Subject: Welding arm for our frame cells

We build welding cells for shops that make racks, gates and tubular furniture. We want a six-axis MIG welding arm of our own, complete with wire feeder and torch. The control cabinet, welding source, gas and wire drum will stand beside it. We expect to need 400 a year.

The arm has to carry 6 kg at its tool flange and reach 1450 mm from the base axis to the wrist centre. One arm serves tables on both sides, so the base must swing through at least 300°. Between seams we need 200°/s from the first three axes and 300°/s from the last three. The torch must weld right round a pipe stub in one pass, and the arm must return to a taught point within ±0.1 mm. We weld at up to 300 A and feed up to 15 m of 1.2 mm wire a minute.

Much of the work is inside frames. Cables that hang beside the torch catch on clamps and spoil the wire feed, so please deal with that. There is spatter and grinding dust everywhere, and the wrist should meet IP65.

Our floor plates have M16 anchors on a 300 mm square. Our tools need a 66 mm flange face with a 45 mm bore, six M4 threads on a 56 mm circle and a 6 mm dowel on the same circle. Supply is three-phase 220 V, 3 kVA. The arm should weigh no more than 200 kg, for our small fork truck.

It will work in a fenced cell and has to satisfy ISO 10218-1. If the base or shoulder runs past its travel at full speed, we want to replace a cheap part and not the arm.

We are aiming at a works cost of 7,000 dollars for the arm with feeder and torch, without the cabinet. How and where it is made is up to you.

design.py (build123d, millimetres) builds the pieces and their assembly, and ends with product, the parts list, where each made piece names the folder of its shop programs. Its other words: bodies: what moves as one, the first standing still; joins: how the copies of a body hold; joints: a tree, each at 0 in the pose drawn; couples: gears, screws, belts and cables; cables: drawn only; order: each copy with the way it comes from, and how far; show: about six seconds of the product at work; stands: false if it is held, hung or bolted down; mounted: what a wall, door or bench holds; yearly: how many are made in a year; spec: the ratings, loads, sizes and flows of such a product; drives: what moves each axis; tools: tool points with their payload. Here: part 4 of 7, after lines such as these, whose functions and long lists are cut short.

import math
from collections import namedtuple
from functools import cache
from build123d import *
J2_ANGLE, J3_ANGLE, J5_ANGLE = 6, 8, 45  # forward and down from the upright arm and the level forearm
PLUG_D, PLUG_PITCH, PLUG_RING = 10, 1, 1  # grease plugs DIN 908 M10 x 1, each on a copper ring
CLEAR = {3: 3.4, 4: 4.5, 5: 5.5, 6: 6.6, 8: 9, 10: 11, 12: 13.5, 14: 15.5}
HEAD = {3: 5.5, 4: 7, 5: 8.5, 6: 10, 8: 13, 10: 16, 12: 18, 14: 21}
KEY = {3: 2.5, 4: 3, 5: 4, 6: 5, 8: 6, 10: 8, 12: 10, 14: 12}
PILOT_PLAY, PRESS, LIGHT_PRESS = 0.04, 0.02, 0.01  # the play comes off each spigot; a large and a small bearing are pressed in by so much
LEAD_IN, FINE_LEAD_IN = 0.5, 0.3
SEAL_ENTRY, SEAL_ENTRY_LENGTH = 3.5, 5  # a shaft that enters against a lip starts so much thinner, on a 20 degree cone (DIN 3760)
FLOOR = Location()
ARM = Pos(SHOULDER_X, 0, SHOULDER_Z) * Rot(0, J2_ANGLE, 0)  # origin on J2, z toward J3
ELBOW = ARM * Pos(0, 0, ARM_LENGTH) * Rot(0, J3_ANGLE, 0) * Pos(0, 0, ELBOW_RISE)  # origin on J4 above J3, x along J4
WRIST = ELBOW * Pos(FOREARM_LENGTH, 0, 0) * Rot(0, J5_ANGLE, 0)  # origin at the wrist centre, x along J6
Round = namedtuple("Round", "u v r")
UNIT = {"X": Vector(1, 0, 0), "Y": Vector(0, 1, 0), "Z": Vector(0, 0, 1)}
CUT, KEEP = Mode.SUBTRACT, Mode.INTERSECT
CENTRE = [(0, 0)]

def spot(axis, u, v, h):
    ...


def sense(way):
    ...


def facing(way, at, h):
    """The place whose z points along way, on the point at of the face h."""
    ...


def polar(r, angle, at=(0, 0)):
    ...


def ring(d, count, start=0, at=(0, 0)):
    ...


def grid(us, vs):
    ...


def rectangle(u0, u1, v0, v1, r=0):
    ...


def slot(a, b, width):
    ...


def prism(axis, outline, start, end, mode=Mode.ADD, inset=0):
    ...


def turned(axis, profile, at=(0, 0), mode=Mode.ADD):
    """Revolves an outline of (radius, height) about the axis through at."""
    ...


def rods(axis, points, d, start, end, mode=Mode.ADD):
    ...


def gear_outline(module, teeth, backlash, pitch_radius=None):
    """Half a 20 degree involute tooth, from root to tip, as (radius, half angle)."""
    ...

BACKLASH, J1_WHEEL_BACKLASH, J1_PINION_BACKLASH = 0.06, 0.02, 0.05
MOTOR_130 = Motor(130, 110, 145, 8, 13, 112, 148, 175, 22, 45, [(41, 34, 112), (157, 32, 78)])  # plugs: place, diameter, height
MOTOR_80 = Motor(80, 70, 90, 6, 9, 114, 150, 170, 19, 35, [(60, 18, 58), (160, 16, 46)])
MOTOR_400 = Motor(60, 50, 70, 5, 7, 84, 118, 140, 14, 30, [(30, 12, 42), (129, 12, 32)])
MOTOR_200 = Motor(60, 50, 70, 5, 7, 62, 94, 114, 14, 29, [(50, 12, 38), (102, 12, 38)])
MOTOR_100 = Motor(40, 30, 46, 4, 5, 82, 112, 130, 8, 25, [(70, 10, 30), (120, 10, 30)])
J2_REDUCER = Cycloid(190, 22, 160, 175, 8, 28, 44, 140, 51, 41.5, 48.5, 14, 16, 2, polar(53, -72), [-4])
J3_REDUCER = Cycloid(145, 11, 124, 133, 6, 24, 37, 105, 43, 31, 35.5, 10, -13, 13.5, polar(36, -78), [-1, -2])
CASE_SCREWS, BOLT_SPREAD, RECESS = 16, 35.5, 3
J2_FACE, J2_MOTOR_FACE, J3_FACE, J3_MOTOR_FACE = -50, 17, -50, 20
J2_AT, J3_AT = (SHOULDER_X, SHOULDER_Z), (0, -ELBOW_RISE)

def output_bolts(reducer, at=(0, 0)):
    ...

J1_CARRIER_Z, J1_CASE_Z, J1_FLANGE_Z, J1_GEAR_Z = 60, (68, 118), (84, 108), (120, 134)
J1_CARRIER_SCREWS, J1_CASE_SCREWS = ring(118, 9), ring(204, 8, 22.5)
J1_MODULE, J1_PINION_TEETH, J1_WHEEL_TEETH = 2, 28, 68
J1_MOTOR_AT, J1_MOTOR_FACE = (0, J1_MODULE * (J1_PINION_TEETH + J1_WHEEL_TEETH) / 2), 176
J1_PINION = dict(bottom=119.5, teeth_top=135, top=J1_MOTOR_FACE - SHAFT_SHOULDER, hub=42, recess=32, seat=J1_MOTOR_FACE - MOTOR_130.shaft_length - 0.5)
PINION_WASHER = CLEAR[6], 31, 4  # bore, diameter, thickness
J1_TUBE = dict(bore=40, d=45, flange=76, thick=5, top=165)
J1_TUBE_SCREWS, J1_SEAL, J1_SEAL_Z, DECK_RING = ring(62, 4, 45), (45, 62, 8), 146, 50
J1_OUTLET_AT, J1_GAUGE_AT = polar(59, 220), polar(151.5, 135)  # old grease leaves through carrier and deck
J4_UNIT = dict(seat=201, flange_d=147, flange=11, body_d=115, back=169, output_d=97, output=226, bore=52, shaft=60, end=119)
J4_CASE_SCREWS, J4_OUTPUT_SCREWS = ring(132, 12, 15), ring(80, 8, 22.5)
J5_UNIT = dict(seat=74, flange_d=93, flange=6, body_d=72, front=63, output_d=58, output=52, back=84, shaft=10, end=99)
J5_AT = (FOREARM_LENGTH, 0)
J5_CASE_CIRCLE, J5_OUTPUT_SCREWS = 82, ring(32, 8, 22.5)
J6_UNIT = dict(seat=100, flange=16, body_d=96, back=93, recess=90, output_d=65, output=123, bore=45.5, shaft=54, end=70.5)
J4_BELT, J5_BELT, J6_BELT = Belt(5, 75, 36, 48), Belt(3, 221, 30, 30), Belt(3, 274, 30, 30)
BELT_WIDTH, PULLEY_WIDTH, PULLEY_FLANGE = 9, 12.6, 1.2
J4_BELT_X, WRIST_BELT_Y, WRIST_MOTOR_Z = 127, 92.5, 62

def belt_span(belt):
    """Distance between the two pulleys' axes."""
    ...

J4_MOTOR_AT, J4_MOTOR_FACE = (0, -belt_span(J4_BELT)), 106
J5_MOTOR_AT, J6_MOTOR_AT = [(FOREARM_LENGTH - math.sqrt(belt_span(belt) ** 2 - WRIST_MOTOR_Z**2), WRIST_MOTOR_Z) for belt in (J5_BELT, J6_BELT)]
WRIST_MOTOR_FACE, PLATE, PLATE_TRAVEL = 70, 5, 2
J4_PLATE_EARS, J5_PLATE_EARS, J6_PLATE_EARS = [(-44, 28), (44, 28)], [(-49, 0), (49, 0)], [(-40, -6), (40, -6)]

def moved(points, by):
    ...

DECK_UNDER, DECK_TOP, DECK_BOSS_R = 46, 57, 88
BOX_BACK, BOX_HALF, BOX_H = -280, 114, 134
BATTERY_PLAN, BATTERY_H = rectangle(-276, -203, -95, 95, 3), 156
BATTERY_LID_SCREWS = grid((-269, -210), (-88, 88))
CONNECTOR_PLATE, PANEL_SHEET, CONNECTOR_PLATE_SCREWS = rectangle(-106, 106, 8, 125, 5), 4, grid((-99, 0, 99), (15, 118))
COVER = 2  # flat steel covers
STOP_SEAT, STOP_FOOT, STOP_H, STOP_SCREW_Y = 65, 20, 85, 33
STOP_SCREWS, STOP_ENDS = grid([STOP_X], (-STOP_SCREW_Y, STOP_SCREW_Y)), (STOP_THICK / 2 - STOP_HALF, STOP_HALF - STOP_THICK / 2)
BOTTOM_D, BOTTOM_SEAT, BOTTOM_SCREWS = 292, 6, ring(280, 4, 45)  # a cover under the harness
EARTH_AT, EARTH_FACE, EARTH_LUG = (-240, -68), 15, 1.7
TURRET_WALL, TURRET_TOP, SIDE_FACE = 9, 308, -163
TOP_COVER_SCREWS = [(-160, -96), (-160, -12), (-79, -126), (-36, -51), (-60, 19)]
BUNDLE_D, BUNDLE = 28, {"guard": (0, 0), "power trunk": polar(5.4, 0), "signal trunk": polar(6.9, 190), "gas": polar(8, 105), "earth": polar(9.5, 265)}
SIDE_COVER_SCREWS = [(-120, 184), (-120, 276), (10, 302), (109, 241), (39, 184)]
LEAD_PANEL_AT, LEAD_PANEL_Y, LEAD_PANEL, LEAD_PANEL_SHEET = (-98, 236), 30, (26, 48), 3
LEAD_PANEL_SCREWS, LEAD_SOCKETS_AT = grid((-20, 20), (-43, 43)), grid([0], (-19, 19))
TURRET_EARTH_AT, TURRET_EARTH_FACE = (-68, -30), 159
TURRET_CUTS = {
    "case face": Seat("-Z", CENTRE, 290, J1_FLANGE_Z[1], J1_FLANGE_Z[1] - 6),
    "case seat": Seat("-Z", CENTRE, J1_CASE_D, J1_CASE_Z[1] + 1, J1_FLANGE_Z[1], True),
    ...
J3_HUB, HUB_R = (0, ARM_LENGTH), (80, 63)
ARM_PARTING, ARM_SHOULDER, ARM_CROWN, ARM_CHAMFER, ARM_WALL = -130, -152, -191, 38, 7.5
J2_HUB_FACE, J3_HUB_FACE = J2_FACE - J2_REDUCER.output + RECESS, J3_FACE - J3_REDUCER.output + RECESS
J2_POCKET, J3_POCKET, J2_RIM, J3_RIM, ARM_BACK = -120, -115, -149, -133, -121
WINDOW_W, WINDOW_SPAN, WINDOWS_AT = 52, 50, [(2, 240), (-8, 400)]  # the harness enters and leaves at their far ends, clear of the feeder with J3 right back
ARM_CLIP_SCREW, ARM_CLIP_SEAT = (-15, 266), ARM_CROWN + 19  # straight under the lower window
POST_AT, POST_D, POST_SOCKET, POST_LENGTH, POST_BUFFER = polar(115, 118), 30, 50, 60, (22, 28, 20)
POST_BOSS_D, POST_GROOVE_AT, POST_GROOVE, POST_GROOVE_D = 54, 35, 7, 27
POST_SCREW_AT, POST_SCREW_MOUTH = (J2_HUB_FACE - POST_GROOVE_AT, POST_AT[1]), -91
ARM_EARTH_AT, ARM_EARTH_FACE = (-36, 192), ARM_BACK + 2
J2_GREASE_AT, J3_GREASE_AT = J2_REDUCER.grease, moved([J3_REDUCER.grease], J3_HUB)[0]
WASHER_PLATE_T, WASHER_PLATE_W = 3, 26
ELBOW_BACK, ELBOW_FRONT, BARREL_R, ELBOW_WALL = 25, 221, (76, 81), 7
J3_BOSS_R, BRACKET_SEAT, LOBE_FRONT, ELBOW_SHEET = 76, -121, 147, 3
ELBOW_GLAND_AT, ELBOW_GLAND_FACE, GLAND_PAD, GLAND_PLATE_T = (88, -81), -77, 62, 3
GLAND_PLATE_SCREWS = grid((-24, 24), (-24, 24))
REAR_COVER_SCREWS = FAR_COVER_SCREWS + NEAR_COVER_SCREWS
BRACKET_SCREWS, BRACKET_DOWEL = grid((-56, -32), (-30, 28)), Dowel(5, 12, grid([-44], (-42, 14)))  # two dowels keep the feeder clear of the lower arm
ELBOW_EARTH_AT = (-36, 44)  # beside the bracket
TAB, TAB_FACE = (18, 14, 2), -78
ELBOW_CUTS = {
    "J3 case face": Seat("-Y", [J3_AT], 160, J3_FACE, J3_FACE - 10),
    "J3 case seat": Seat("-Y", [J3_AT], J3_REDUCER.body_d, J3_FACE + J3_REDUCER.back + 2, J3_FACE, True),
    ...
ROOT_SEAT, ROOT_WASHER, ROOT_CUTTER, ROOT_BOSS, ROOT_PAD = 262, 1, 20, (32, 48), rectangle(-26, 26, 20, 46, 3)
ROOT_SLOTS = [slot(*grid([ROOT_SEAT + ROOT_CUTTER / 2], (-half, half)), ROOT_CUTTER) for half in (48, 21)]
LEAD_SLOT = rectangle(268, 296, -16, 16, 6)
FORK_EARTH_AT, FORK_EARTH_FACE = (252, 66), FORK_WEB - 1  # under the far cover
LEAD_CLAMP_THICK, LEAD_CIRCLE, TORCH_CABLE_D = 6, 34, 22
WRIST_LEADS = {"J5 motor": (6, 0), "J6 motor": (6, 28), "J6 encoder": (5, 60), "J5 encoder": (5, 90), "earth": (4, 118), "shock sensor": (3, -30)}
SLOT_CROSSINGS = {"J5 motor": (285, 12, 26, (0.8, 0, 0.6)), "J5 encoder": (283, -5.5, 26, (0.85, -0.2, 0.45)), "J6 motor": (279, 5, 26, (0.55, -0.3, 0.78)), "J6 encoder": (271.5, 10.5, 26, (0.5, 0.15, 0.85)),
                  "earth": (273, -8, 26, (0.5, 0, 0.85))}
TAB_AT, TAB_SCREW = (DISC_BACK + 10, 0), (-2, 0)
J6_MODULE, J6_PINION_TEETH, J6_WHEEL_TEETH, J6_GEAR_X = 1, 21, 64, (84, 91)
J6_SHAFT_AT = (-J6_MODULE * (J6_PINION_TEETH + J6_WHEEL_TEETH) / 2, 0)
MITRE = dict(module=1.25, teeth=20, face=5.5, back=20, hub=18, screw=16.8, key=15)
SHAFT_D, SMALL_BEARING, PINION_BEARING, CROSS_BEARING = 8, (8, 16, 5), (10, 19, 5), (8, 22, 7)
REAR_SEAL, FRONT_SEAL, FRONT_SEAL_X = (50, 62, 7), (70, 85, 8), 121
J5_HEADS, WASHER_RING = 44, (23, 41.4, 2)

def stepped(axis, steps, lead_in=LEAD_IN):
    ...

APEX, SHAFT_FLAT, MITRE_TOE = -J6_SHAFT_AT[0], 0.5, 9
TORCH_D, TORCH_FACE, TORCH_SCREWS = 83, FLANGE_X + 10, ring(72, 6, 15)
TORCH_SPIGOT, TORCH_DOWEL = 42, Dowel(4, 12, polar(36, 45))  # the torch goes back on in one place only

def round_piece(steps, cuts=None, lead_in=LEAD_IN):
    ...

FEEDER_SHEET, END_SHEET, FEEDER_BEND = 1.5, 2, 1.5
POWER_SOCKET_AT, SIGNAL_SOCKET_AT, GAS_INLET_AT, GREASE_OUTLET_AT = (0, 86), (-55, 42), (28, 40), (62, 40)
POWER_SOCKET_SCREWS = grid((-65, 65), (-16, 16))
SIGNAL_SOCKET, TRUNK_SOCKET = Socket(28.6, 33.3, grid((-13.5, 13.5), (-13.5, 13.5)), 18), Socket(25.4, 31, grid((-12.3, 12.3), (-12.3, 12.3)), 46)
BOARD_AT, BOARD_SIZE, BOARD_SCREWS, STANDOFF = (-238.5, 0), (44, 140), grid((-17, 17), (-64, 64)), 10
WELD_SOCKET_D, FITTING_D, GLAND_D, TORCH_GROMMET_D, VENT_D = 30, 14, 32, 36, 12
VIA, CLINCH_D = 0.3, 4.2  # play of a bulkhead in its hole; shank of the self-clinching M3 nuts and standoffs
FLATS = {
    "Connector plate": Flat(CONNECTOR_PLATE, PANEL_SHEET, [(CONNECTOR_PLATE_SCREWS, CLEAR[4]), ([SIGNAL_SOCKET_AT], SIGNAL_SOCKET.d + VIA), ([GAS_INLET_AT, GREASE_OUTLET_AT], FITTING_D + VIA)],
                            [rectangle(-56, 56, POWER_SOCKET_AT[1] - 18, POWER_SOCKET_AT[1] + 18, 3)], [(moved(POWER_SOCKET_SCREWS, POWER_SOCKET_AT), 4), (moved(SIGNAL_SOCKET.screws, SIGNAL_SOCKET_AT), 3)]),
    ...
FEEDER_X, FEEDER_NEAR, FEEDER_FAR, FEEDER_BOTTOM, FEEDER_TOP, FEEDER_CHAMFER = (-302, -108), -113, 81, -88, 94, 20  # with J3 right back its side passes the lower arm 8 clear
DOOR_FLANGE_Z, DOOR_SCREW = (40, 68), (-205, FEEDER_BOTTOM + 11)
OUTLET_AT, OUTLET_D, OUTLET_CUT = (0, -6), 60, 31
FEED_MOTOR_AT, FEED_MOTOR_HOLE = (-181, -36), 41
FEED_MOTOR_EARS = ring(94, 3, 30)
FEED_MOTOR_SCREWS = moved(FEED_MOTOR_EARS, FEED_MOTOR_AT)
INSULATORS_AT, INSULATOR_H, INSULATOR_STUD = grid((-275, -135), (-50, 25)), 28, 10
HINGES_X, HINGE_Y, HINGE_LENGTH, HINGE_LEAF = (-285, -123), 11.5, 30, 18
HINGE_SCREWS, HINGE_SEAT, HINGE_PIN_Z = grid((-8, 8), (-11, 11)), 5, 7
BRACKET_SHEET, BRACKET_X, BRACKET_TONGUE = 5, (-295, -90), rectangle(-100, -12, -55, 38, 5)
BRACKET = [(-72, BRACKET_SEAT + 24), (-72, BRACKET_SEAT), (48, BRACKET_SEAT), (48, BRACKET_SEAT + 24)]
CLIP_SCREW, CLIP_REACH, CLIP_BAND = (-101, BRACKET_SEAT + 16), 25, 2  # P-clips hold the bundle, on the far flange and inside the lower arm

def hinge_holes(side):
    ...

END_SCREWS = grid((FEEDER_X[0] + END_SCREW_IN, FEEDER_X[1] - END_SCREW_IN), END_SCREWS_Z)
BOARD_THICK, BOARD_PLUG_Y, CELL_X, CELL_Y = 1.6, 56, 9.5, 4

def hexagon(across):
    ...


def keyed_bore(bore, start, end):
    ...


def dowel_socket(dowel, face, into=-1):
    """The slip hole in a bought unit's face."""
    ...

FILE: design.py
def make_j6_input():
    """The hollow shaft of the wave generator, with the rear seal's track and the ring gear's seat."""
    u, track, (start, end) = J6_UNIT, REAR_SEAL[0], J6_GEAR_X
    with BuildPart() as shaft:
        stepped("Z", [(u["bore"], u["end"]), (track - SEAL_ENTRY, u["end"]), (track, u["end"] + SEAL_ENTRY_LENGTH), (track, start - 1), (u["shaft"], start - 1), (u["shaft"], end), (58, end), (58, 95.05),
                      (72, 95.05), (72, 102.95), (u["bore"], 102.95)])
    return shaft.part


# Round-tooth belts, as parts of their pitch: back outside the pitch line, land inside it, tooth depth, half widths at land and tip
BELT_BACK, BELT_LAND, BELT_TOOTH = 0.27, 0.12, (0.38, 0.3, 0.17)


def belt_radii(belt):
    small, large = (n * belt.pitch / math.tau for n in (belt.small, belt.large))
    lean = math.asin((small - large) / belt_span(belt))
    return small, large, lean, belt_span(belt) * math.cos(lean)


def on_belt(belt, s, h):
    """The point s along the loop, clockwise from the top of the motor pulley, and h outside the pitch line."""
    r1, r2, a, run = belt_radii(belt)
    span, wrap = belt_span(belt), r2 * (math.pi - 2 * a)
    if s < run:
        return (r1 + h) * math.sin(a) + s * math.cos(a), (r1 + h) * math.cos(a) - s * math.sin(a)
    if s < run + wrap:
        return polar(r2 + h, 90 - math.degrees(a + (s - run) / r2), (span, 0))
    if s < 2 * run + wrap:
        return span + (r2 + h) * math.sin(a) - (s - run - wrap) * math.cos(a), -(r2 + h) * math.cos(a) - (s - run - wrap) * math.sin(a)
    return polar(r1 + h, math.degrees(a - (s - 2 * run - wrap) / r1) - 90)


def make_belt(belt):
    """The motor pulley turns about z, the other lies on +x."""
    r1, r2, _, _ = belt_radii(belt)
    p, (depth, wide, narrow) = belt.pitch, BELT_TOOTH
    tooth = [(-wide, 0), (-narrow, depth), (narrow, depth), (wide, 0)]
    with BuildPart() as loop:
        prism("Z", [Round(0, 0, r1 + BELT_BACK * p), Round(belt_span(belt), 0, r2 + BELT_BACK * p)], -BELT_WIDTH / 2, BELT_WIDTH / 2)
        inside = Wire.make_polygon([(*on_belt(belt, (k + 0.5 + s) * p, -(BELT_LAND + h) * p), -BELT_WIDTH) for k in range(belt.teeth) for s, h in tooth])
        extrude(Face(inside), 2 * BELT_WIDTH, dir=(0, 0, 1), mode=CUT)
    return loop.part


def groove_angle(belt, driven):
    """Where a tooth of the belt lies on one of its pulleys."""
    r1, r2, a, run = belt_radii(belt)
    if driven:
        return 90 - math.degrees(a + ((math.ceil(run / belt.pitch) + 0.5) * belt.pitch - run) / r2)
    return 90 - math.degrees(a - belt.pitch / 2 / r1)


def make_pulley(belt, driven, bore, turn=0, flanges=2):
    """A keyed pulley without a hub, centred on z = 0, with its set screw's thread on +x. turn: how far it stands turned against its belt."""
    count, p, (depth, wide, narrow) = belt.large if driven else belt.small, belt.pitch, BELT_TOOTH
    r, half, start = count * p / math.tau, PULLEY_WIDTH / 2, groove_angle(belt, driven) - turn
    groove = [(-wide - 0.04, 0), (-narrow - 0.05, depth + 0.04), (narrow + 0.05, depth + 0.04), (wide + 0.04, 0)]
    with BuildPart() as pulley:
        prism("Z", [polar(r - (BELT_LAND + h) * p - 0.02, start + 360 * (k + s) / count) for k in range(count) for s, h in groove], -half, half)
        for z in (-half, half - PULLEY_FLANGE)[:flanges]:
            rods("Z", CENTRE, 2 * r + 3.4, z, z + PULLEY_FLANGE)
        keyed_bore(bore, -half, half)
        rods("X", CENTRE, 4, 0, r + 1, CUT)
    return pulley.part


def make_mitre_gear(phase):
    """The apex is the origin, the hub toward +z, the set screw's thread on +x. phase: angle of the first tooth."""
    m, count, cone = MITRE["module"], MITRE["teeth"], math.radians(45)
    reach = m * count / 2 / math.sin(cone)
    toe, flank = 1 - MITRE["face"] / reach, gear_outline(m, count, BACKLASH * m, reach)
    heel = lambda r, a: Vector(r * math.cos(a) * math.cos(cone), r * math.sin(a), (2 * reach - r * math.cos(a)) * math.sin(cone))
    outline = [heel(flank[0][0] - 0.3, -flank[0][1]), *[heel(r, -a) for r, a in flank[1:]], *[heel(r, a) for r, a in flank[:0:-1]], heel(flank[0][0] - 0.3, flank[0][1])]
    root, tooth = heel(flank[0][0], 0), Solid.make_loft([Wire.make_polygon([p * f for p in outline]) for f in (toe, 1)], ruled=True)
    with BuildPart() as gear:
        turned("Z", [(SHAFT_D / 2, root.Z * (toe - 0.02)), (root.X * (toe - 0.02), root.Z * (toe - 0.02)), (root.X * 1.02, root.Z * 1.02), (MITRE["hub"] / 2, root.Z + 1.5), (MITRE["hub"] / 2, MITRE["back"]), (SHAFT_D / 2, MITRE["back"])])
        with PolarLocations(0, count, phase):
            add(tooth)
        keyed_bore(SHAFT_D, 0, MITRE["back"])
        rods("X", [(0, MITRE["screw"])], 4, 0, 12, CUT)
    return gear.part


def make_bearing_ring_of(size, inner):
    """One ring of a ball bearing that stands on z = 0; the balls are drawn with the outer ring, and run in the inner ring's groove."""
    bore, outside, width = size
    groove, a, b = (bore + f * (outside - bore) for f in (0.2, 0.325, 0.675))
    low, high = 0.3 * width, 0.7 * width
    with BuildPart() as half:
        if inner:
            stepped("Z", [(bore, 0), (a, 0), (a, low), (groove, low), (groove, high), (a, high), (a, width), (bore, width)], 0.3)
        else:
            stepped("Z", [(b, 0), (outside, 0), (outside, width), (b, width), (b, width - 0.4), (a + 0.06, width - 0.4), (a + 0.06, high - 0.03), (groove + 0.06, high - 0.03), (groove + 0.06, low + 0.03),
                          (a + 0.06, low + 0.03), (a + 0.06, 0.4), (b, 0.4)], 0.3)
    return half.part


def make_shaft_seal(size):
    """Its back lies on z = 0; the lip is drawn 0.2 into the shaft."""
    r, h, w = size[0] / 2, (size[1] - size[0]) / 2, size[2]
    with BuildPart() as seal:
        turned("Z", [(r + 0.2 * h, 0), (r + 0.93 * h, 0), (r + h + 0.1, 0.1 * w), (r + h + 0.1, 0.9 * w), (r + 0.93 * h, w), (r + 0.72 * h, w), (r + 0.72 * h, 0.28 * w), (r + 0.38 * h, 0.28 * w),
                     (r + 0.42 * h, 0.9 * w), (r + 0.23 * h, 0.95 * w), (r - 0.2, 0.72 * w), (r + 0.18 * h, 0.28 * w)])
    return seal.part


def make_end_cover(bore):
    return round_piece([(0, 0), (bore + 0.7, 0), (bore + 0.7, 4), (bore - 4, 4), (bore - 4, 1.5), (0, 1.5)], lead_in=0.3)


def make_grommet(hole, bore, sheet):
    """The sheet's outer face is z = 0."""
    r, lip, rim = bore / 2, 2.2, hole / 2 + min(3.5, hole / 6)
    with BuildPart() as grommet:
        turned("Z", [(r, -sheet - lip, 0.44), (rim, -sheet - lip, 0.88), (rim, -sheet, 0.88), (hole / 2, -sheet), (hole / 2, 0), (rim, 0, 0.88), (rim, lip, 0.88), (r, lip, 0.44)])
    return grommet.part


def make_sleeve(bore, d, length):
    return round_piece([(bore, 0), (d, 0), (d, length), (bore, length)], lead_in=0)


def make_edge_guard():
    """A U-section strip, closed round a window of the lower arm, whose back is z = 0."""
    window = slot((0, -WINDOW_SPAN / 2), (0, WINDOW_SPAN / 2), WINDOW_W)
    with BuildPart() as guard:
        prism("Z", window, -ARM_WALL, 0)
        for z in (-ARM_WALL - 1.5, 0):
            prism("Z", window, z, z + 1.5, inset=-5)
        prism("Z", window, -ARM_WALL - 2, 2, CUT, inset=2)
    return guard.part


def make_cable_tie():
    with BuildPart() as tie:
        rods("Z", CENTRE, BUNDLE_D + 2.8, 0, 4.8)
        prism("Z", rectangle(-BUNDLE_D / 2 - 6, 0, -4, 4, 1), 0, 4.8)
        rods("Z", CENTRE, BUNDLE_D, 0, 4.8, CUT)
    return tie.part


def make_p_clip(screw):
    """Its tab lies on z = 0, with the screw at the origin."""
    middle = [(CLIP_REACH, BUNDLE_D / 2 + CLIP_BAND)]
    with BuildPart() as clip:
        prism("Z", [Round(0, 0, 6), (CLIP_REACH, -6), (CLIP_REACH, 6)], 0, CLIP_BAND)
        rods("Y", middle, BUNDLE_D + 2 * CLIP_BAND - 0.2, -6, 6)
        rods("Y", middle, BUNDLE_D - 0.2, -6, 6, CUT)
        rods("Z", CENTRE, screw + 0.3, 0, CLIP_BAND, CUT)
    return clip.part


def make_lead_seal():
    with BuildPart() as seal:
        for opening in (LEAD_SLOT, ROOT_SLOTS[1]):
            prism("Z", opening, 24, 28)
        for name, (*at, heading) in SLOT_CROSSINGS.items():
            add(Solid.make_cylinder(WRIST_LEADS[name][0] / 2, 40, Plane(at, z_dir=heading).offset(-20)), mode=CUT)
    return seal.part


EARTH_BARREL = 15.75, 0, 2.4  # its mouth


def make_earth_terminal():
    """The palm lies on z = 0; the wire leaves along +x."""
    with BuildPart() as terminal:
        prism("Z", [Round(0, 0, 4.25), (9, -2.2), (9, 2.2)], 0, EARTH_LUG)
        rods("X", [EARTH_BARREL[1:]], 4.8, 8.75, EARTH_BARREL[0])
        rods("X", [EARTH_BARREL[1:]], 3.1, 9.5, EARTH_BARREL[0], CUT)
        rods("Z", CENTRE, 5.3, 0, EARTH_LUG, CUT)
    return terminal.part


def make_vent_plug():
    return round_piece([(6, -4), (VENT_D + 1, -2), (VENT_D + 1, 0), (VENT_D, 0), (VENT_D, COVER), (18, COVER), (16, COVER + 6), (6, COVER + 6)], lead_in=0)


def make_gland(height):
    """M32 x 1.5 conduit gland with its blanking insert; the shoulder on z = 0."""
    with BuildPart() as gland:
        turned("Z", [(0, -4), (12, -4), (12, -8), (GLAND_D / 2, -8), (GLAND_D / 2, 0), (21, 0), (21, height, 3), (14, height), (14, 2), (0, 2)])
    return gland.part


def make_grease_plug():
    with BuildPart() as grease_plug:
        stepped("Z", [(0, -8), (PLUG_D, -8), (PLUG_D, 0), (14, 0), (14, 3), (0, 3)])
        prism("Z", hexagon(5), -2, 3, CUT)
    return grease_plug.part


def make_power_socket():
    """Size 24B bulkhead housing with its insert and lever studs."""
    with BuildPart() as socket:
        prism("Z", rectangle(-70, 70, -21.5, 21.5, 4), 0, 5)
        prism("Z", rectangle(-59, 59, -20, 20, 4), 5, 28)
        prism("Z", rectangle(-53, 53, -16, 16, 2), -18, 0)
        prism("Z", rectangle(-54, 54, -16, 16, 2), 20, 28, CUT)
        rods("Y", grid((-35, 35), [16]), 6, -25, 25)
        rods("Z", POWER_SOCKET_SCREWS, CLEAR[4], 0, 5, CUT)
    return socket.part


def make_round_socket(size):
    """Keyed multi-pole socket with a square flange on z = 0; at turret and elbow it is drawn with its plug."""
    half = size.flange / 2
    with BuildPart() as socket:
        prism("Z", rectangle(-half, half, -half, half, 3), 0, 3)
        stepped("Z", [(0, -14), (size.d, -14), (size.d, size.length), (0, size.length)])
        rods("Z", size.screws, CLEAR[3], 0, 3, CUT)
    return socket.part


ELBOW_MOUTH = -20, 0, 18


def make_grease_elbow():
    """Its shoulder bears on z = 0; the hose leaves toward -x."""
    mouth, _, height = ELBOW_MOUTH
    with BuildPart() as fitting:
        prism("Z", hexagon(14), 0, 6)
        stepped("Z", [(0, -8), (PLUG_D, -8), (PLUG_D, 6), (13, 6), (13, height + 7), (0, height + 7)])
        rods("X", [(0, height)], 12, mouth, 0)
        rods("X", [(0, height)], 6, mouth, 0, CUT)
        rods("Z", CENTRE, 6, -8, height + 3.5, CUT)
    return fitting.part


def make_grease_outlet():
    fitting = make_bulkhead(FITTING_D, 17, 22, 8)
    with BuildPart() as outlet:
        add(fitting)
        stepped("Z", [(0, 8), (8, 8), (8, 22), (12, 22), (12, 26), (0, 26)], 0)  # the blanking plug
    return outlet.part


def make_bulkhead(thread, head, length, bore):
    """A fitting whose hexagon bears on z = 0; its thread passes the panel."""
    with BuildPart() as fitting:
        prism("Z", hexagon(head), 0, 5)
        stepped("Z", [(bore, -16), (thread, -16), (thread, 5), (head - 1, 5), (head - 1, length), (bore, length)])
        rods("Z", CENTRE, bore, -16, length, CUT)
    return fitting.part


def make_water_coupling():
    """Hexagon, release sleeve and end ring."""
    with BuildPart() as coupling:
        prism("Z", hexagon(17), 0, 5)
        stepped("Z", [(8, -16), (FITTING_D, -16), (FITTING_D, 7), (17, 7), (17, 23), (FITTING_D, 23), (FITTING_D, 25), (16, 25), (16, 30), (8, 30)])
        rods("Z", CENTRE, 8, -16, 30, CUT)
    return coupling.part


def make_panel_nut(thread, across):
    with BuildPart() as nut:
        prism("Z", hexagon(across), -4, 0)
        rods("Z", CENTRE, thread, -4, 0, CUT)
    return nut.part


def make_insulator():
    with BuildPart() as insulator:
        prism("Z", hexagon(24), 0, INSULATOR_H)
        rods("Z", CENTRE, 6, 0, 11, CUT)
        rods("Z", CENTRE, 6, INSULATOR_H, INSULATOR_H + INSULATOR_STUD)
    return insulator.part


def make_hinge_leaf(side):
    """side: -1 for the hood's leaf, with the outer knuckles and the pin; 1 for the door's."""
    half, pin = HINGE_LENGTH / 2, [(0, HINGE_PIN_Z)]
    with BuildPart() as leaf:
        prism("X", rectangle(*sorted((5.8 * side, HINGE_LEAF * side)), 0, 10, 2), -half, half)
        for x0, x1 in [(-6, 6)] if side > 0 else [(-half, -6.1), (6.1, half)]:
            prism("X", rectangle(*sorted((2.5 * side, 8 * side)), 1.5, 8), x0, x1)
            rods("X", pin, 11, x0, x1)
        rods("X", pin, 4.1 if side > 0 else 4, -half, half, CUT if side > 0 else Mode.ADD)
        rods("Z", HINGE_SCREWS, CLEAR[3], 0, HINGE_SEAT, CUT)
        rods("Z", HINGE_SCREWS, 6, HINGE_SEAT, 11, CUT)
    return leaf.part


# The feed unit. The motor's worm turns a nylon pinion between the two lower rolls, and each of these turns the roll above it; the teeth are inside the unit. With the pressure arms on their
# stops the grooves close to 1.0, so a 1.2 wire lifts each arm 0.6 against the spring in its post
FEED_FOOT_TOP, FEED_PINION_AT, FEED_PINION_D, FEED_ROLL_D, FEED_RATIO = FEEDER_BOTTOM + FEEDER_SHEET + 8, (-205, -15.1), 40, 30, 20
FEED_SPREAD = (FEED_PINION_D + FEED_ROLL_D) / 2
FEED_ROLLS = grid([FEED_PINION_AT[0] + side * FEED_SPREAD for side in (-1, 1)], (FEED_PINION_AT[1], -FEED_PINION_AT[1]))
ROLL_FLAT, FEED_SHAFT, WORM_D, WORM_END = rectangle(3.5, 5, -3, 3), (10, 30), 14, -28
FEED_PLATE_Y, FEED_ARM_Y, FEED_GEAR_Y = (-30, -20), -16, (-12, -5)
ARM_PIVOT, ARM_LIFT, ARM_TAIL = (9, 30), 4, rectangle(48, 62, -14, -4)  # the pivot from the pinion's x; degrees of lift; the tail from the pivot
# The welding lead stays outside the robot: the user's dress pack brings it to a socket on the unit's insulating frame, and a short lead goes on to the torch socket's lug
WELD_AT, WELD_EAR = (46, -28), (-290, -286)
# The gas valve's inlet and outlet lie side by side on its front. A hose leads on to a nipple on the torch socket, and a bore of its own from there into the torch cable
GAS_VALVE_AT, GAS_OUTLET_AT, GAS_VALVE_X, GAS_BORE = (48, -62), (32, -62), -150, 4
GAS_NIPPLE_ANGLE, GAS_NIPPLE_Z, GAS_NIPPLE_END, GAS_WAY_R, GAS_WAY_D = -30, 24, 26, 8, 3
# Rolls, spindles and arms carry the welding voltage. The pinion is the only link from them to the drive, and it is of nylon, closed over the end of its steel shaft
PINION_HUB, PINION_HUB_Y, DRIVE_SHAFT_END, DRIVE_FLATS = 20, FEED_PLATE_Y[1] + 0.5, FEED_GEAR_Y[1] - 2, 8
# Three tubes guide the wire from the inlet to the torch socket. Their noses end 6.5 from each nip, over which a 1.2 wire would buckle only at 1200 N
GUIDE_D, GUIDE_BORE, GUIDE_NOSE, GUIDE_GAP, GUIDE_TAPER, GUIDE_SOCKET = 6, 2, 2.6, 6.5, 5, 8
NIPS, SOCKET_X = [x for x, _ in FEED_ROLLS[::2]], FEEDER_X[1] + 6


def spindle_seat(axis, points, middle):
    rods(axis, points, 10.05, middle - 4, middle + 4, CUT)
    rods(axis, points, 13.1, middle - 1.05, middle + 1.05, CUT)


def make_feed_unit():
    """Glass-filled nylon frame with the worm gearbox, the springs' posts, the gas valve, the guides' holders and the bosses at inlet and outlet."""
    (back, front), (plate_back, plate_face), worm_y = FEEDER_X, FEED_PLATE_Y, FEED_MOTOR_AT[1]
    (root, low, _), _, (tip, high, _), _ = ARM_TAIL
    lifted = ARM_PIVOT[1] + tip * math.sin(math.radians(ARM_LIFT)) + high * math.cos(math.radians(ARM_LIFT))
    with BuildPart() as unit:
        rods("Z", [FEED_MOTOR_AT], 60, -35, FEEDER_TOP - 8)
        prism("Y", rectangle(back, front, -40, 46), plate_face, 0, CUT)
        prism("Z", rectangle(-287, -123, -62, 37, 8), FEEDER_BOTTOM + FEEDER_SHEET, FEED_FOOT_TOP)
        prism("Y", rectangle(back + 6, front - 6, FEED_FOOT_TOP - 1, 42, 6), *FEED_PLATE_Y)
        rods("Y", [FEED_PINION_AT], 44, worm_y - 14, plate_back)
        for screw in FEED_MOTOR_SCREWS:
            prism("Z", slot(FEED_MOTOR_AT, screw, 14), FEEDER_TOP - 14, FEEDER_TOP - FEEDER_SHEET)
        rods("Z", [FEED_MOTOR_AT], 64, FEEDER_TOP - 14, FEEDER_TOP - FEEDER_SHEET)
        for side, x0, x1 in ((-1, back - 6, back + 8), (1, front - 8, front + 6)):
            pivot = FEED_PINION_AT[0] + side * ARM_PIVOT[0]
            turned("X", [(0, x0), (OUTLET_D / 2, x0, 5 * (side < 0)), (OUTLET_D / 2, x1, 5 * (side > 0)), (0, x1)], OUTLET_AT)
            rods("X", CENTRE, 2 * GUIDE_D + 2, *((x1, x1 + 16) if side < 0 else (x0 - 16, x0)))
            rods("Y", [(pivot, ARM_PIVOT[1])], 6, plate_face, FEED_GEAR_Y[0] - 0.1)
            rods("Z", [(pivot + side * (tip - 4), FEED_ARM_Y)], 14, lifted, 72)
            prism("Y", rectangle(*sorted((pivot + side * (root + 4), pivot + side * tip)), ARM_PIVOT[1] + low - 6, ARM_PIVOT[1] + low), plate_face, FEED_GEAR_Y[0])
        rods("Y", FEED_ROLLS[::2], 20, plate_face, FEED_GEAR_Y[0] - 0.05)
        spindle_seat("Y", FEED_ROLLS[::2], FEED_ARM_Y)
        prism("X", slot((plate_back + 8, WELD_AT[1]), WELD_AT, 42), *WELD_EAR)
        rods("X", [WELD_AT], WELD_SOCKET_D + VIA, *WELD_EAR, CUT)
        prism("X", rectangle(GAS_OUTLET_AT[0] - 10, GAS_VALVE_AT[0] + 12, FEED_FOOT_TOP - 1, GAS_VALVE_AT[1] + 22, 2), GAS_VALVE_X - 40, GAS_VALVE_X)
        rods("X", [GAS_VALVE_AT, GAS_OUTLET_AT], GAS_BORE, GAS_VALVE_X - 24, GAS_VALVE_X, CUT)
        prism("X", slot(GAS_VALVE_AT, GAS_OUTLET_AT, GAS_BORE + 2), GAS_VALVE_X - 30, GAS_VALVE_X - 24, CUT)
        prism("X", [(plate_face, 6), (FEED_GEAR_Y[1] + 0.5, 6), (FEED_GEAR_Y[1] + 0.5, -6), (5, -6), (5, 14, 3), (plate_face, 14)], FEED_PINION_AT[0] - 8, FEED_PINION_AT[0] + 8)  # holds the centre guide
        rods("X", CENTRE, GUIDE_D - 2 * PRESS, back - 6, front + 6, CUT)
        rods("Z", INSULATORS_AT, 6, FEEDER_BOTTOM, FEED_FOOT_TOP, CUT)
        rods("X", CENTRE, 12, front - 6, front + 6, CUT)
        prism("Y", rectangle(FEED_MOTOR_AT[0] - 5, FEED_MOTOR_AT[0] + 5, FEEDER_TOP - 12, FEEDER_TOP), worm_y, 0, CUT)
        rods("Z", FEED_MOTOR_SCREWS, 5, FEEDER_TOP - 13, FEEDER_TOP, CUT)
        rods("Z", [FEED_MOTOR_AT], 40, FEEDER_TOP - 8, FEEDER_TOP, CUT)
        rods("Z", [FEED_MOTOR_AT], WORM_D + 0.1, WORM_END - 0.1, FEEDER_TOP, CUT)
        rods("Y", [FEED_PINION_AT], 10.05, worm_y - 10.1, plate_face, CUT)
        rods("Y", [FEED_PINION_AT], 34.2, worm_y - 6.05, worm_y + 6.05, CUT)
    return unit.part


def make_feed_worm():
    bore, floor = FEED_SHAFT[0] - PRESS, FEEDER_TOP - FEED_SHAFT[1] - 1
    return round_piece([(0, WORM_END), (WORM_D, WORM_END), (WORM_D, floor + 17), (bore, floor + 17), (bore, floor), (0, floor)])


def make_feed_drive_shaft():
    """With the worm wheel, and two flats for the pinion."""
    y = FEED_MOTOR_AT[1]
    with BuildPart() as shaft:
        stepped("Z", [(0, y - 10), (10, y - 10), (10, y - 6), (33.8, y - 6), (33.8, y + 6), (10, y + 6), (10, DRIVE_SHAFT_END), (0, DRIVE_SHAFT_END)])
        for side in (-1, 1):
            prism("Z", rectangle(*sorted((side * DRIVE_FLATS / 2, side * 6)), -6, 6), PINION_HUB_Y, DRIVE_SHAFT_END, CUT)
    return shaft.part


def make_feed_pinion():
    (start, end), tip = FEED_GEAR_Y, FEED_PINION_D - 0.1
    with BuildPart() as bore:
        rods("Z", CENTRE, 10, PINION_HUB_Y, DRIVE_SHAFT_END)
        prism("Z", rectangle(-DRIVE_FLATS / 2, DRIVE_FLATS / 2, -6, 6), PINION_HUB_Y, DRIVE_SHAFT_END, KEEP)
    with BuildPart() as pinion:
        stepped("Z", [(0, PINION_HUB_Y), (PINION_HUB, PINION_HUB_Y), (PINION_HUB, start), (tip, start), (tip, end), (0, end)])
        add(bore.part, mode=CUT)
    return pinion.part


def make_wire_guide(start, end):
    """The wire runs along z, and enters by a funnel. An end at a nip is tapered to reach in between the rolls."""
    def outside(z, inward):
        return [(GUIDE_NOSE, z + inward * GUIDE_GAP), (GUIDE_D, z + inward * (GUIDE_GAP + GUIDE_TAPER))] if z in NIPS else [(GUIDE_D, z)]
    profile = [*outside(start, 1), *outside(end, -1)[::-1]]
    (mouth, first_z), (_, last_z) = profile[0], profile[-1]
    return round_piece([(mouth - 0.3, first_z), *profile, (GUIDE_BORE, last_z), (GUIDE_BORE, first_z + GUIDE_TAPER)], lead_in=0)


def make_feed_spindle():
    """With its gear, and a flat for the roll."""
    y, (start, end), gear = FEED_ARM_Y, FEED_GEAR_Y, FEED_ROLL_D - 0.1
    with BuildPart() as spindle:
        stepped("Z", [(0, y - 3.5), (10, y - 3.5), (10, y - 1), (13, y - 1), (13, y + 1), (10, y + 1), (10, start), (gear, start), (gear, end), (8 - PILOT_PLAY, end), (8 - PILOT_PLAY, 5), (0, 5)], FINE_LEAD_IN)
        prism("Z", ROLL_FLAT, end, 5, CUT)
        rods("Z", CENTRE, 5, end, 5, CUT)
    return spindle.part


def make_pressure_arm():
    """It turns about z, and its tail lies toward +x."""
    spindle = FEED_SPREAD - ARM_PIVOT[0], -FEED_PINION_AT[1] - ARM_PIVOT[1]
    with BuildPart() as arm:
        prism("Z", [Round(0, 0, 7), Round(*spindle, 10), *ARM_TAIL], -3.95, 3.95)
        rods("Z", CENTRE, 6.05, -4, 4, CUT)
        spindle_seat("Z", [spindle], 0)
    return arm.part


def make_feed_roll():
    with BuildPart() as roll:
        stepped("Z", [(8, -5), (FEED_ROLL_D, -5), (FEED_ROLL_D, -0.5), (FEED_ROLL_D - 2.8, 0), (FEED_ROLL_D, 0.5), (FEED_ROLL_D, 5), (8, 5)], 0)
        prism("Z", ROLL_FLAT, -5, 5)
    return roll.part


def make_torch_socket():
    """Brass central connector at the feeder's outlet, with the lug for the welding lead and the gas nipple; z is the wire's way."""
    nipple = Plane((0, 0, GAS_NIPPLE_Z), z_dir=(*polar(1, GAS_NIPPLE_ANGLE), 0))
    with BuildPart() as socket:
        prism("Z", hexagon(32), 0, 36)
        turned("Z", [(0, 0), (20, 0), (20, 32), (14, 36), (0, 36)], mode=KEEP)
        prism("Z", slot((0, 0), WELD_AT, 22), 0, 4)
        rods("Z", CENTRE, 12, -10, 0)
        rods("Z", CENTRE, 26, 36, 52)
        add(Solid.make_cylinder(4, GAS_NIPPLE_END, nipple))
        rods("Z", CENTRE, 3, -10, 52, CUT)
        rods("Z", CENTRE, GUIDE_D + 0.05, -10, GUIDE_SOCKET - 9.5, CUT)
        add(Solid.make_cylinder(GAS_WAY_D / 2 + 0.25, GAS_NIPPLE_END, nipple.offset(GAS_WAY_R - 2)), mode=CUT)
        rods("Z", [polar(GAS_WAY_R, GAS_NIPPLE_ANGLE)], GAS_WAY_D, GAS_NIPPLE_Z, 52, CUT)
        with Locations(*[Rot(0, 0, a) * Pos(16, 0, 26) * Rot(0, 90, 0) for a in (90, 150)]):  # for the screws that grip liner and cable
            Cylinder(2, 8, mode=CUT)
    return socket.part


def make_feed_motor():
    with BuildPart() as motor:
        turned("Z", [(0, -6), (19.95, -6), (19.95, 0), (42, 0), (42, 37, 1), (39, 37), (39, 65, 6), (0, 65)])
        for ear in FEED_MOTOR_EARS:
            prism("Z", slot((0, 0), ear, 12), 0, 4)
        rods("Z", FEED_MOTOR_EARS, CLEAR[5], 0, 4, CUT)
        rods("Z", CENTRE, FEED_SHAFT[0] + 0.06, -6, 55, CUT)
        rods("Z", CENTRE, 51, 5.9, 46.1, CUT)
    return motor.part


def make_feed_rotor():
    d, length = FEED_SHAFT
    return round_piece([(0, -length), (d, -length), (d, 6), (50, 6), (50, 46), (d, 46), (d, 54), (0, 54)])


MOUNT_END, TORCH_THREAD, NECK_START, NECK_BEND, NECK_ANGLE, NECK_RADIUS, NECK_D = 176, 62, 294, 410, 35, 60, 16
NOZZLE_STEPS = 60, 111, 148  # from the neck's bend


SWIVEL_BORE, SWIVEL_COLLAR, SWIVEL_BACK, SWIVEL_SOCKET, SWIVEL_END = 34, (40, 160, 168), TORCH_FACE + 5, TORCH_FACE + 20, 215


def make_torch_mount():
    """Shock sensor: a sprung seat with a switch, screwed to the insulating flange through its flutes."""
    (collar, start, end), floor = SWIVEL_COLLAR, TORCH_FACE + RECESS + 0.5
    with BuildPart() as mount:
        stepped("Z", [(TORCH_SPIGOT, TORCH_FACE), (TORCH_D, TORCH_FACE), (TORCH_D, MOUNT_END - 4), (TORCH_D - 4, MOUNT_END), (TORCH_THREAD, MOUNT_END), (TORCH_THREAD, MOUNT_END + 14), (SWIVEL_BORE, MOUNT_END + 14),
                      (SWIVEL_BORE, end), (collar, end), (collar, start), (SWIVEL_BORE, start), (SWIVEL_BORE, floor), (TORCH_SPIGOT, floor)])
        for p in TORCH_SCREWS:
            prism("Z", slot(p, (1.3 * p[0], 1.3 * p[1]), 8.4), TORCH_FACE + 6, MOUNT_END, CUT)
        rods("Z", TORCH_SCREWS, CLEAR[4], TORCH_FACE, TORCH_FACE + 6, CUT)
        dowel_socket(TORCH_DOWEL, TORCH_FACE, 1)
    return mount.part


def make_torch_swivel():
    """The mount's rotary joint for current, gas and the switch's two lines. The torch cable ends in it and keeps it still while J6 turns."""
    (collar, start, end), d = SWIVEL_COLLAR, SWIVEL_BORE - 0.06
    with BuildPart() as swivel:
        stepped("Z", [(TORCH_CABLE_D, SWIVEL_BACK), (d, SWIVEL_BACK), (d, start + 0.05), (collar - 0.1, start + 0.05), (collar - 0.1, end - 0.05), (d, end - 0.05), (d, SWIVEL_END - 0.1), (6, SWIVEL_END - 0.1),
                      (6, SWIVEL_SOCKET), (TORCH_CABLE_D, SWIVEL_SOCKET)])
    return swivel.part


def make_torch_body():
    with BuildPart() as body:
        turned("Z", [(TORCH_THREAD / 2, MOUNT_END), (39.5, MOUNT_END), (42, 184, 10), (41, 203, 8), (34, 208), (28, 208), (28, 212), (33.5, 212.5, 1.5), (31, 228), (30, 243, 4), (22, 252), (21, 285, 2), (12, 287),
                     (12, NECK_START, 1), (3, NECK_START), (3, SWIVEL_END), (SWIVEL_BORE / 2, SWIVEL_END), (SWIVEL_BORE / 2, MOUNT_END + 16), (TORCH_THREAD / 2, MOUNT_END + 16)])
        rods("Z", ring(48, 6), 9, 262, 290, CUT)
    return body.part


NECK_END = Pos(0, 0, NECK_BEND) * Rot(NECK_ANGLE, 0, 0)


def make_torch_neck():
    lead = NECK_RADIUS * math.tan(math.radians(NECK_ANGLE / 2))
    along = lambda s: (NECK_END * Pos(0, 0, s)).position
    with BuildPart() as neck:
        with BuildLine() as path:
            Line((0, 0, NECK_START), (0, 0, NECK_BEND - lead))
            TangentArc((0, 0, NECK_BEND - lead), along(lead), tangent=(0, 0, 1))
            Line(along(lead), along(NOZZLE_STEPS[0]))
        with BuildSketch(Plane.XY.offset(NECK_START)):
            Circle(NECK_D / 2)
            Circle(3, mode=CUT)
        sweep(path=path.wire())
    return neck.part

def make_tip_holder():
    """With the gas diffuser's cross holes and the contact tip."""
    start, middle, end = NOZZLE_STEPS
    with BuildPart() as holder:
        stepped("Z", [(6, start), (NECK_D, start), (NECK_D, middle - 6), (11, middle - 6), (11, middle + 8), (8, middle + 8), (7, end - 1), (1.4, end - 1), (1.4, middle + 6), (6, middle + 6)], 0.3)
        rods("X", [(0, middle)], 2, -8, 8, CUT)
    return holder.part


def make_nozzle():
    start, middle, end = NOZZLE_STEPS
    with BuildPart() as nozzle:
        stepped("Z", [(NECK_D, start), (21.5, start), (21.5, start + 3), (20, start + 3), (20.5, middle), (23, middle), (23, middle + 16), (18, end), (14, end), (17, middle + 16), (NECK_D, middle)], 0)
        for y0, z0, z1 in ((-12, 3, 10), (-7.5, 10, 21)):  # the slit that frees its clamping tongue
            prism("X", rectangle(y0, -4, start + z0, start + z1), -12, 12, CUT)
    return nozzle.part


@cache
def make_screw(standard, d, length):
    with BuildPart() as screw:
        if standard == "ISO4026":
            stepped("Z", [(0, -length), (d, -length), (d, 0), (0, 0)], 0.4)
            prism("Z", hexagon(d / 2), -2, 0, CUT)
        else:
            button = standard == "ISO7380"
            head, high = (1.9 * d if d < 6 else 10.5, 0.55 * d) if button else (HEAD[d], d)
            crown = [(head / 2, 0.15 * high), (0.42 * head, 0.6 * high), (0.22 * head, high)] if button else [(head / 2, 0.9 * d), (head / 2 - 0.1 * d, d)]
            turned("Z", [(0, -length), (0.42 * d, -length), (d / 2, 0.08 * d - length), (d / 2, 0), (head / 2, 0), *crown, (0, high)])
            prism("Z", hexagon(0.62 * d if button else KEY[d]), 0.42 * high, high, CUT)
    return screw.part


def make_clinch_nut():
    return round_piece([(3, -0.9), (CLINCH_D, -0.9), (CLINCH_D, 0), (6.3, 0), (6.3, 1.5), (3, 1.5)], lead_in=0)


# ---------------------------------------------------------------- places
def at_each(link, way, points, h):
    return [link * facing(way, p, h) for p in points]


def belt_place(link, way, motor, driven, h):
    """On the motor's axis, with x toward the driven pulley."""
    start, end = spot(way[1], *motor, h), spot(way[1], *driven, h)
    return link * Location(Plane(start, end - start, UNIT[way[1]] * sense(way)))


J1_MOTOR = facing("-Z", J1_MOTOR_AT, J1_MOTOR_FACE) * Rot(0, 0, 90)
J1_GEAR, J1_PINION_PLACE = Rot(0, 0, 90), Pos(*J1_MOTOR_AT) * Rot(0, 0, -90 + 180 / J1_PINION_TEETH)
J1_ROTOR, PINION_END = (J1_PINION_PLACE * facing("-Z", (0, 0), z) for z in (J1_MOTOR_FACE, J1_PINION["seat"]))
J2_CASE, J2_OUTPUT, J2_MOTOR = facing("-Y", J2_AT, J2_FACE), ARM * facing("-Y", (0, 0), J2_FACE), facing("-Y", J2_AT, J2_MOTOR_FACE)
J3_CASE, J3_OUTPUT, J3_MOTOR = ELBOW * facing("-Y", J3_AT, J3_FACE), ARM * facing("-Y", J3_HUB, J3_FACE), ELBOW * facing("-Y", J3_AT, J3_MOTOR_FACE)
J4_LINE, J4_MOTOR = ELBOW * facing("+X", (0, 0), 0), ELBOW * facing("+X", J4_MOTOR_AT, J4_MOTOR_FACE)
J5_LINE, J5_MOTOR = ELBOW * facing("+Y", J5_AT, 0), ELBOW * facing("+Y", J5_MOTOR_AT, WRIST_MOTOR_FACE)
J6_LINE, J6_MOTOR = WRIST * facing("+X", (0, 0), 0), ELBOW * facing("-Y", J6_MOTOR_AT, -WRIST_MOTOR_FACE)
WRIST_NEAR, WRIST_FAR = WRIST * facing("-Y", (0, 0), 0), WRIST * facing("+Y", (0, 0), 0)
J4_LOOP = belt_place(ELBOW, "+X", J4_MOTOR_AT, (0, 0), J4_BELT_X)
J5_LOOP, J6_LOOP = belt_place(ELBOW, "+Y", J5_MOTOR_AT, J5_AT, WRIST_BELT_Y), belt_place(ELBOW, "-Y", J6_MOTOR_AT, J5_AT, -WRIST_BELT_Y)
J4_WHEEL, J5_WHEEL, J6_WHEEL = [loop * Pos(belt_span(belt), 0, 0) for loop, belt in ((J4_LOOP, J4_BELT), (J5_LOOP, J5_BELT), (J6_LOOP, J6_BELT))]
CROSS_TURN = -(J5_ANGLE - math.degrees(math.asin(WRIST_MOTOR_Z / belt_span(J6_BELT))))  # the cross shaft stands in line with the wrist
PINION_LINE = WRIST * facing("+X", J6_SHAFT_AT, 0) * Rot(0, 0, 180)
MITRES = PINION_LINE, WRIST_NEAR * Pos(0, 0, APEX)
ELBOW_PANEL_FACE = ELBOW_BACK - ELBOW_SHEET
PANEL = facing("-X", (0, 0), BOX_BACK) * Rot(0, 0, 180)  # seen from behind, its x runs along -y
PANEL_FACE, ELBOW_PANEL = PANEL * Pos(0, 0, PANEL_SHEET), ELBOW * facing("+X", (0, 0), ELBOW_PANEL_FACE)
LEAD_PANEL_BACK = facing("-Y", LEAD_PANEL_AT, LEAD_PANEL_Y)  # its z points into the turret
GLAND_PLATE = ELBOW * facing("-Y", ELBOW_GLAND_AT, ELBOW_GLAND_FACE)
GLAND_PLATE_FACE = GLAND_PLATE * Pos(0, 0, FLATS["Gland plate"].thick)
BOARD = facing("-Z", BOARD_AT, BATTERY_H + COVER - STANDOFF)
FEEDER_ENDS = ("+X", FEEDER_X[1]), ("-X", FEEDER_X[0])
OUTWARD = Rot(0, 90, 0)
CLIP, ARM_CLIP = ELBOW * facing("+Y", CLIP_SCREW, BRACKET[-1][0]), ARM * facing("+Y", ARM_CLIP_SCREW, ARM_CLIP_SEAT)
# The earth runs from link to link: one terminal on the base, two on each of turret, lower arm and elbow, one on the forearm. Each stud: its place, and where its leads head.
EARTH_STUDS = [(facing("+Z", EARTH_AT, EARTH_FACE), [0]), (facing("+Z", TURRET_EARTH_AT, TURRET_EARTH_FACE), [0, 90]), (ARM * facing("+Y", ARM_EARTH_AT, ARM_EARTH_FACE), [90, 0]),
               (ELBOW * facing("+Z", ELBOW_EARTH_AT, BRACKET_SEAT), [90, 0]), (ELBOW * facing("+Y", FORK_EARTH_AT, FORK_EARTH_FACE), [0])]
EARTH_TERMINALS = [stud * Pos(0, 0, k * EARTH_LUG) * Rot(0, 0, angle) for stud, angles in EARTH_STUDS for k, angle in enumerate(angles)]
POST, GREASE_ELBOW, WELD_SOCKET = ARM * facing("+Y", POST_AT, J2_HUB_FACE), facing("-Z", J1_OUTLET_AT, DECK_UNDER), ELBOW * facing("-X", WELD_AT, WELD_EAR[0])
FEED_MOTOR, FEED_DRIVE, J4_TAB = ELBOW * Pos(*FEED_MOTOR_AT, FEEDER_TOP), ELBOW * facing("+Y", FEED_PINION_AT, 0), ELBOW * facing("-Y", TAB_AT, TAB_FACE)
TORCH_SOCKET = J4_LINE * Pos(0, 0, SOCKET_X)
# New grease enters each gear room on one side of the reducer, and the old leaves on the other: at J2 and J3 by a plug in the arm, at J1 by a hose to the connector plate.
GREASE_PORTS = [*[link * facing(cut.way, cut.points[0], cut.top) for link, cuts, name in ((FLOOR, TURRET_CUTS, "J1 fill"), (FLOOR, TURRET_CUTS, "J1 vent"), (FLOOR, TURRET_CUTS, "J2 fill"), (ELBOW, ELBOW_CUTS, "J3 fill"))
                  for cut in [cuts[f"{name} thread"]]], ARM * facing("-Y", J2_GREASE_AT, J2_POCKET), ARM * facing("-Y", J3_GREASE_AT, J3_POCKET)]


def on(place, points, z=0):
    return [place * Pos(*p, z) for p in points]


def set_screw(place, bore):
    return place * OUTWARD * Pos(0, 0, bore / 2 - SHAFT_FLAT + 5)


CAP, BUTTON, GRUB = "ISO4762", "ISO7380", "ISO4026"
SCREWS = {
    "J1 case screw": (CAP, 10, 40, at_each(FLOOR, "-Z", J1_CASE_SCREWS, J1_FLANGE_Z[0])),
    "J1 carrier screw": (CAP, 10, 30, at_each(FLOOR, "-Z", J1_CARRIER_SCREWS, DECK_UNDER)),
    "J1 tube screw": (CAP, 4, 12, at_each(FLOOR, "-Z", J1_TUBE_SCREWS, DECK_UNDER - J1_TUBE["thick"])),
    "J1 pinion screw": (CAP, 6, 16, on(PINION_END, CENTRE, PINION_WASHER[2])),
    "J1 motor screw": (CAP, 8, 25, at_each(FLOOR, "+Z", ring(MOTOR_130.circle, 4, 45, J1_MOTOR_AT), J1_MOTOR_FACE + MOTOR_130.flange)),
    "Stop screw": (CAP, 10, 35, at_each(FLOOR, "+Z", STOP_SCREWS, STOP_SEAT + STOP_FOOT)),
    "Post screw": (GRUB, 6, 16, at_each(ARM, "-X", [POST_SCREW_AT], POST_AT[0] - POST_GROOVE_D / 2 - 16)),
    "Bottom cover screw": (BUTTON, 4, 8, at_each(FLOOR, "-Z", BOTTOM_SCREWS, BOTTOM_SEAT - COVER)),
    "Tab screw": (BUTTON, 3, 6, on(J4_TAB, [TAB_SCREW], TAB[2])),
    "Earth screw": (CAP, 5, 10, [stud * Pos(0, 0, len(angles) * EARTH_LUG) for stud, angles in EARTH_STUDS]),
    "Connector plate screw": (BUTTON, 4, 10, at_each(FLOOR, "-X", CONNECTOR_PLATE_SCREWS, BOX_BACK - PANEL_SHEET)),
    "Power socket screw": (CAP, 4, 10, on(PANEL_FACE, moved(POWER_SOCKET_SCREWS, POWER_SOCKET_AT), 5)),
    "Signal socket screw": (CAP, 3, 6, on(PANEL_FACE, moved(SIGNAL_SOCKET.screws, SIGNAL_SOCKET_AT), 3)),
    "Board screw": (BUTTON, 3, 6, on(BOARD, BOARD_SCREWS, BOARD_THICK)),
    "Battery lid screw": (BUTTON, 4, 8, at_each(FLOOR, "+Z", BATTERY_LID_SCREWS, BATTERY_H + COVER)),
    "Side cover screw": (BUTTON, 4, 8, at_each(FLOOR, "-Y", SIDE_COVER_SCREWS, SIDE_FACE - COVER)),
    "Top cover screw": (BUTTON, 4, 8, at_each(FLOOR, "+Z", TOP_COVER_SCREWS, TURRET_TOP + COVER)),
    "Lead panel screw": (BUTTON, 4, 10, at_each(FLOOR, "+Y", moved(LEAD_PANEL_SCREWS, LEAD_PANEL_AT), LEAD_PANEL_Y + LEAD_PANEL_SHEET)),
    "Turret socket screw": (CAP, 3, 6, on(LEAD_PANEL_BACK, FLATS["Lead panel"].threads[0][0], 3)),
    "J2 case screw": (CAP, 8, 35, on(J2_CASE, ring(J2_REDUCER.circle, CASE_SCREWS, J2_REDUCER.start), J2_REDUCER.flange)),
    "J2 gear screw": (CAP, 6, 20, on(J2_MOTOR, CENTRE, MOTOR_130.shaft_length + 6)),
    "J2 motor screw": (CAP, 8, 25, at_each(FLOOR, "+Y", ring(MOTOR_130.circle, 4, 45, J2_AT), J2_MOTOR_FACE + MOTOR_130.flange)),
    "J2 output screw": (CAP, 14, 40, at_each(ARM, "-Y", output_bolts(J2_REDUCER), J2_POCKET - WASHER_PLATE_T)),
    "Arm clip screw": (BUTTON, 6, 10, on(ARM_CLIP, CENTRE, CLIP_BAND)),
    "J3 case screw": (CAP, 6, 25, on(J3_CASE, ring(J3_REDUCER.circle, CASE_SCREWS, J3_REDUCER.start), J3_REDUCER.flange)),
    "J3 gear screw": (CAP, 6, 20, on(J3_MOTOR, CENTRE, MOTOR_80.shaft_length + 6)),
    "J3 motor screw": (CAP, 6, 20, at_each(ELBOW, "+Y", ring(MOTOR_80.circle, 4, 45, J3_AT), J3_MOTOR_FACE + MOTOR_80.flange)),
    "J3 output screw": (CAP, 10, 35, at_each(ARM, "-Y", output_bolts(J3_REDUCER, J3_HUB), J3_POCKET)),
    "J4 case screw": (CAP, 5, 20, on(J4_LINE, J4_CASE_SCREWS, J4_UNIT["seat"] + J4_UNIT["flange"])),
    "J4 motor screw": (CAP, 5, 12, at_each(ELBOW, "-X", ring(MOTOR_400.circle, 4, 45, J4_MOTOR_AT), J4_MOTOR_FACE - MOTOR_400.flange)),
    "J4 plate screw": (CAP, 6, 16, at_each(ELBOW, "-X", moved(J4_PLATE_EARS, J4_MOTOR_AT), J4_MOTOR_FACE)),
    "J4 output screw": (CAP, 5, 45, on(J4_LINE, J4_OUTPUT_SCREWS, ROOT_SEAT + ROOT_WASHER)),
    "Elbow cover screw": (BUTTON, 4, 10, at_each(ELBOW, "-X", REAR_COVER_SCREWS, ELBOW_PANEL_FACE)),
    "Trunk socket screw": (CAP, 3, 6, at_each(ELBOW, "-X", FLATS["Elbow cover"].threads[0][0], ELBOW_PANEL_FACE - 3)),
    "Gland plate screw": (BUTTON, 4, 10, on(GLAND_PLATE_FACE, GLAND_PLATE_SCREWS)),
    "Clip screw": (BUTTON, 5, 8, on(CLIP, CENTRE, CLIP_BAND)),
    "Bracket screw": (BUTTON, 6, 14, at_each(ELBOW, "+Z", BRACKET_SCREWS, BRACKET_SEAT + BRACKET_SHEET)),
    "Insulator screw": (BUTTON, 6, 14, at_each(ELBOW, "-Z", INSULATORS_AT, BRACKET_SEAT)),
    "Feed roll screw": (BUTTON, 5, 8, at_each(ELBOW, "+Y", FEED_ROLLS, 5)),
    "Feed motor screw": (CAP, 5, 14, at_each(ELBOW, "+Z", FEED_MOTOR_SCREWS, FEEDER_TOP + 4)),
    "Hood screw": (BUTTON, 3, 6, at_each(ELBOW, "-Y", END_SCREWS, FEEDER_NEAR)),
    "Hinge screw": (CAP, 3, 8, at_each(ELBOW, "+Z", hinge_holes(-1) + hinge_holes(1), FEEDER_TOP + HINGE_SEAT)),
    "Door screw": (CAP, 3, 6, at_each(ELBOW, "+Y", [DOOR_SCREW], FEEDER_FAR)),
    "J5 case screw": (CAP, 4, 12, on(J5_LINE, ring(J5_CASE_CIRCLE, 8, 22.5), J5_UNIT["seat"] + J5_UNIT["flange"])),
    "J5 output screw": (CAP, 4, 14, at_each(WRIST, "-Y", J5_OUTPUT_SCREWS, J5_HEADS)),
    "J5 motor screw": (CAP, 5, 12, at_each(ELBOW, "-Y", ring(MOTOR_200.circle, 4, 45, J5_MOTOR_AT), WRIST_MOTOR_FACE - MOTOR_200.flange)),
    "J5 plate screw": (CAP, 5, 14, on(J5_MOTOR, J5_PLATE_EARS, PLATE)),
    "J6 motor screw": (CAP, 4, 10, at_each(ELBOW, "+Y", ring(MOTOR_100.circle, 4, 45, J6_MOTOR_AT), MOTOR_100.flange - WRIST_MOTOR_FACE)),
    "J6 plate screw": (CAP, 5, 14, on(J6_MOTOR, J6_PLATE_EARS, PLATE)),
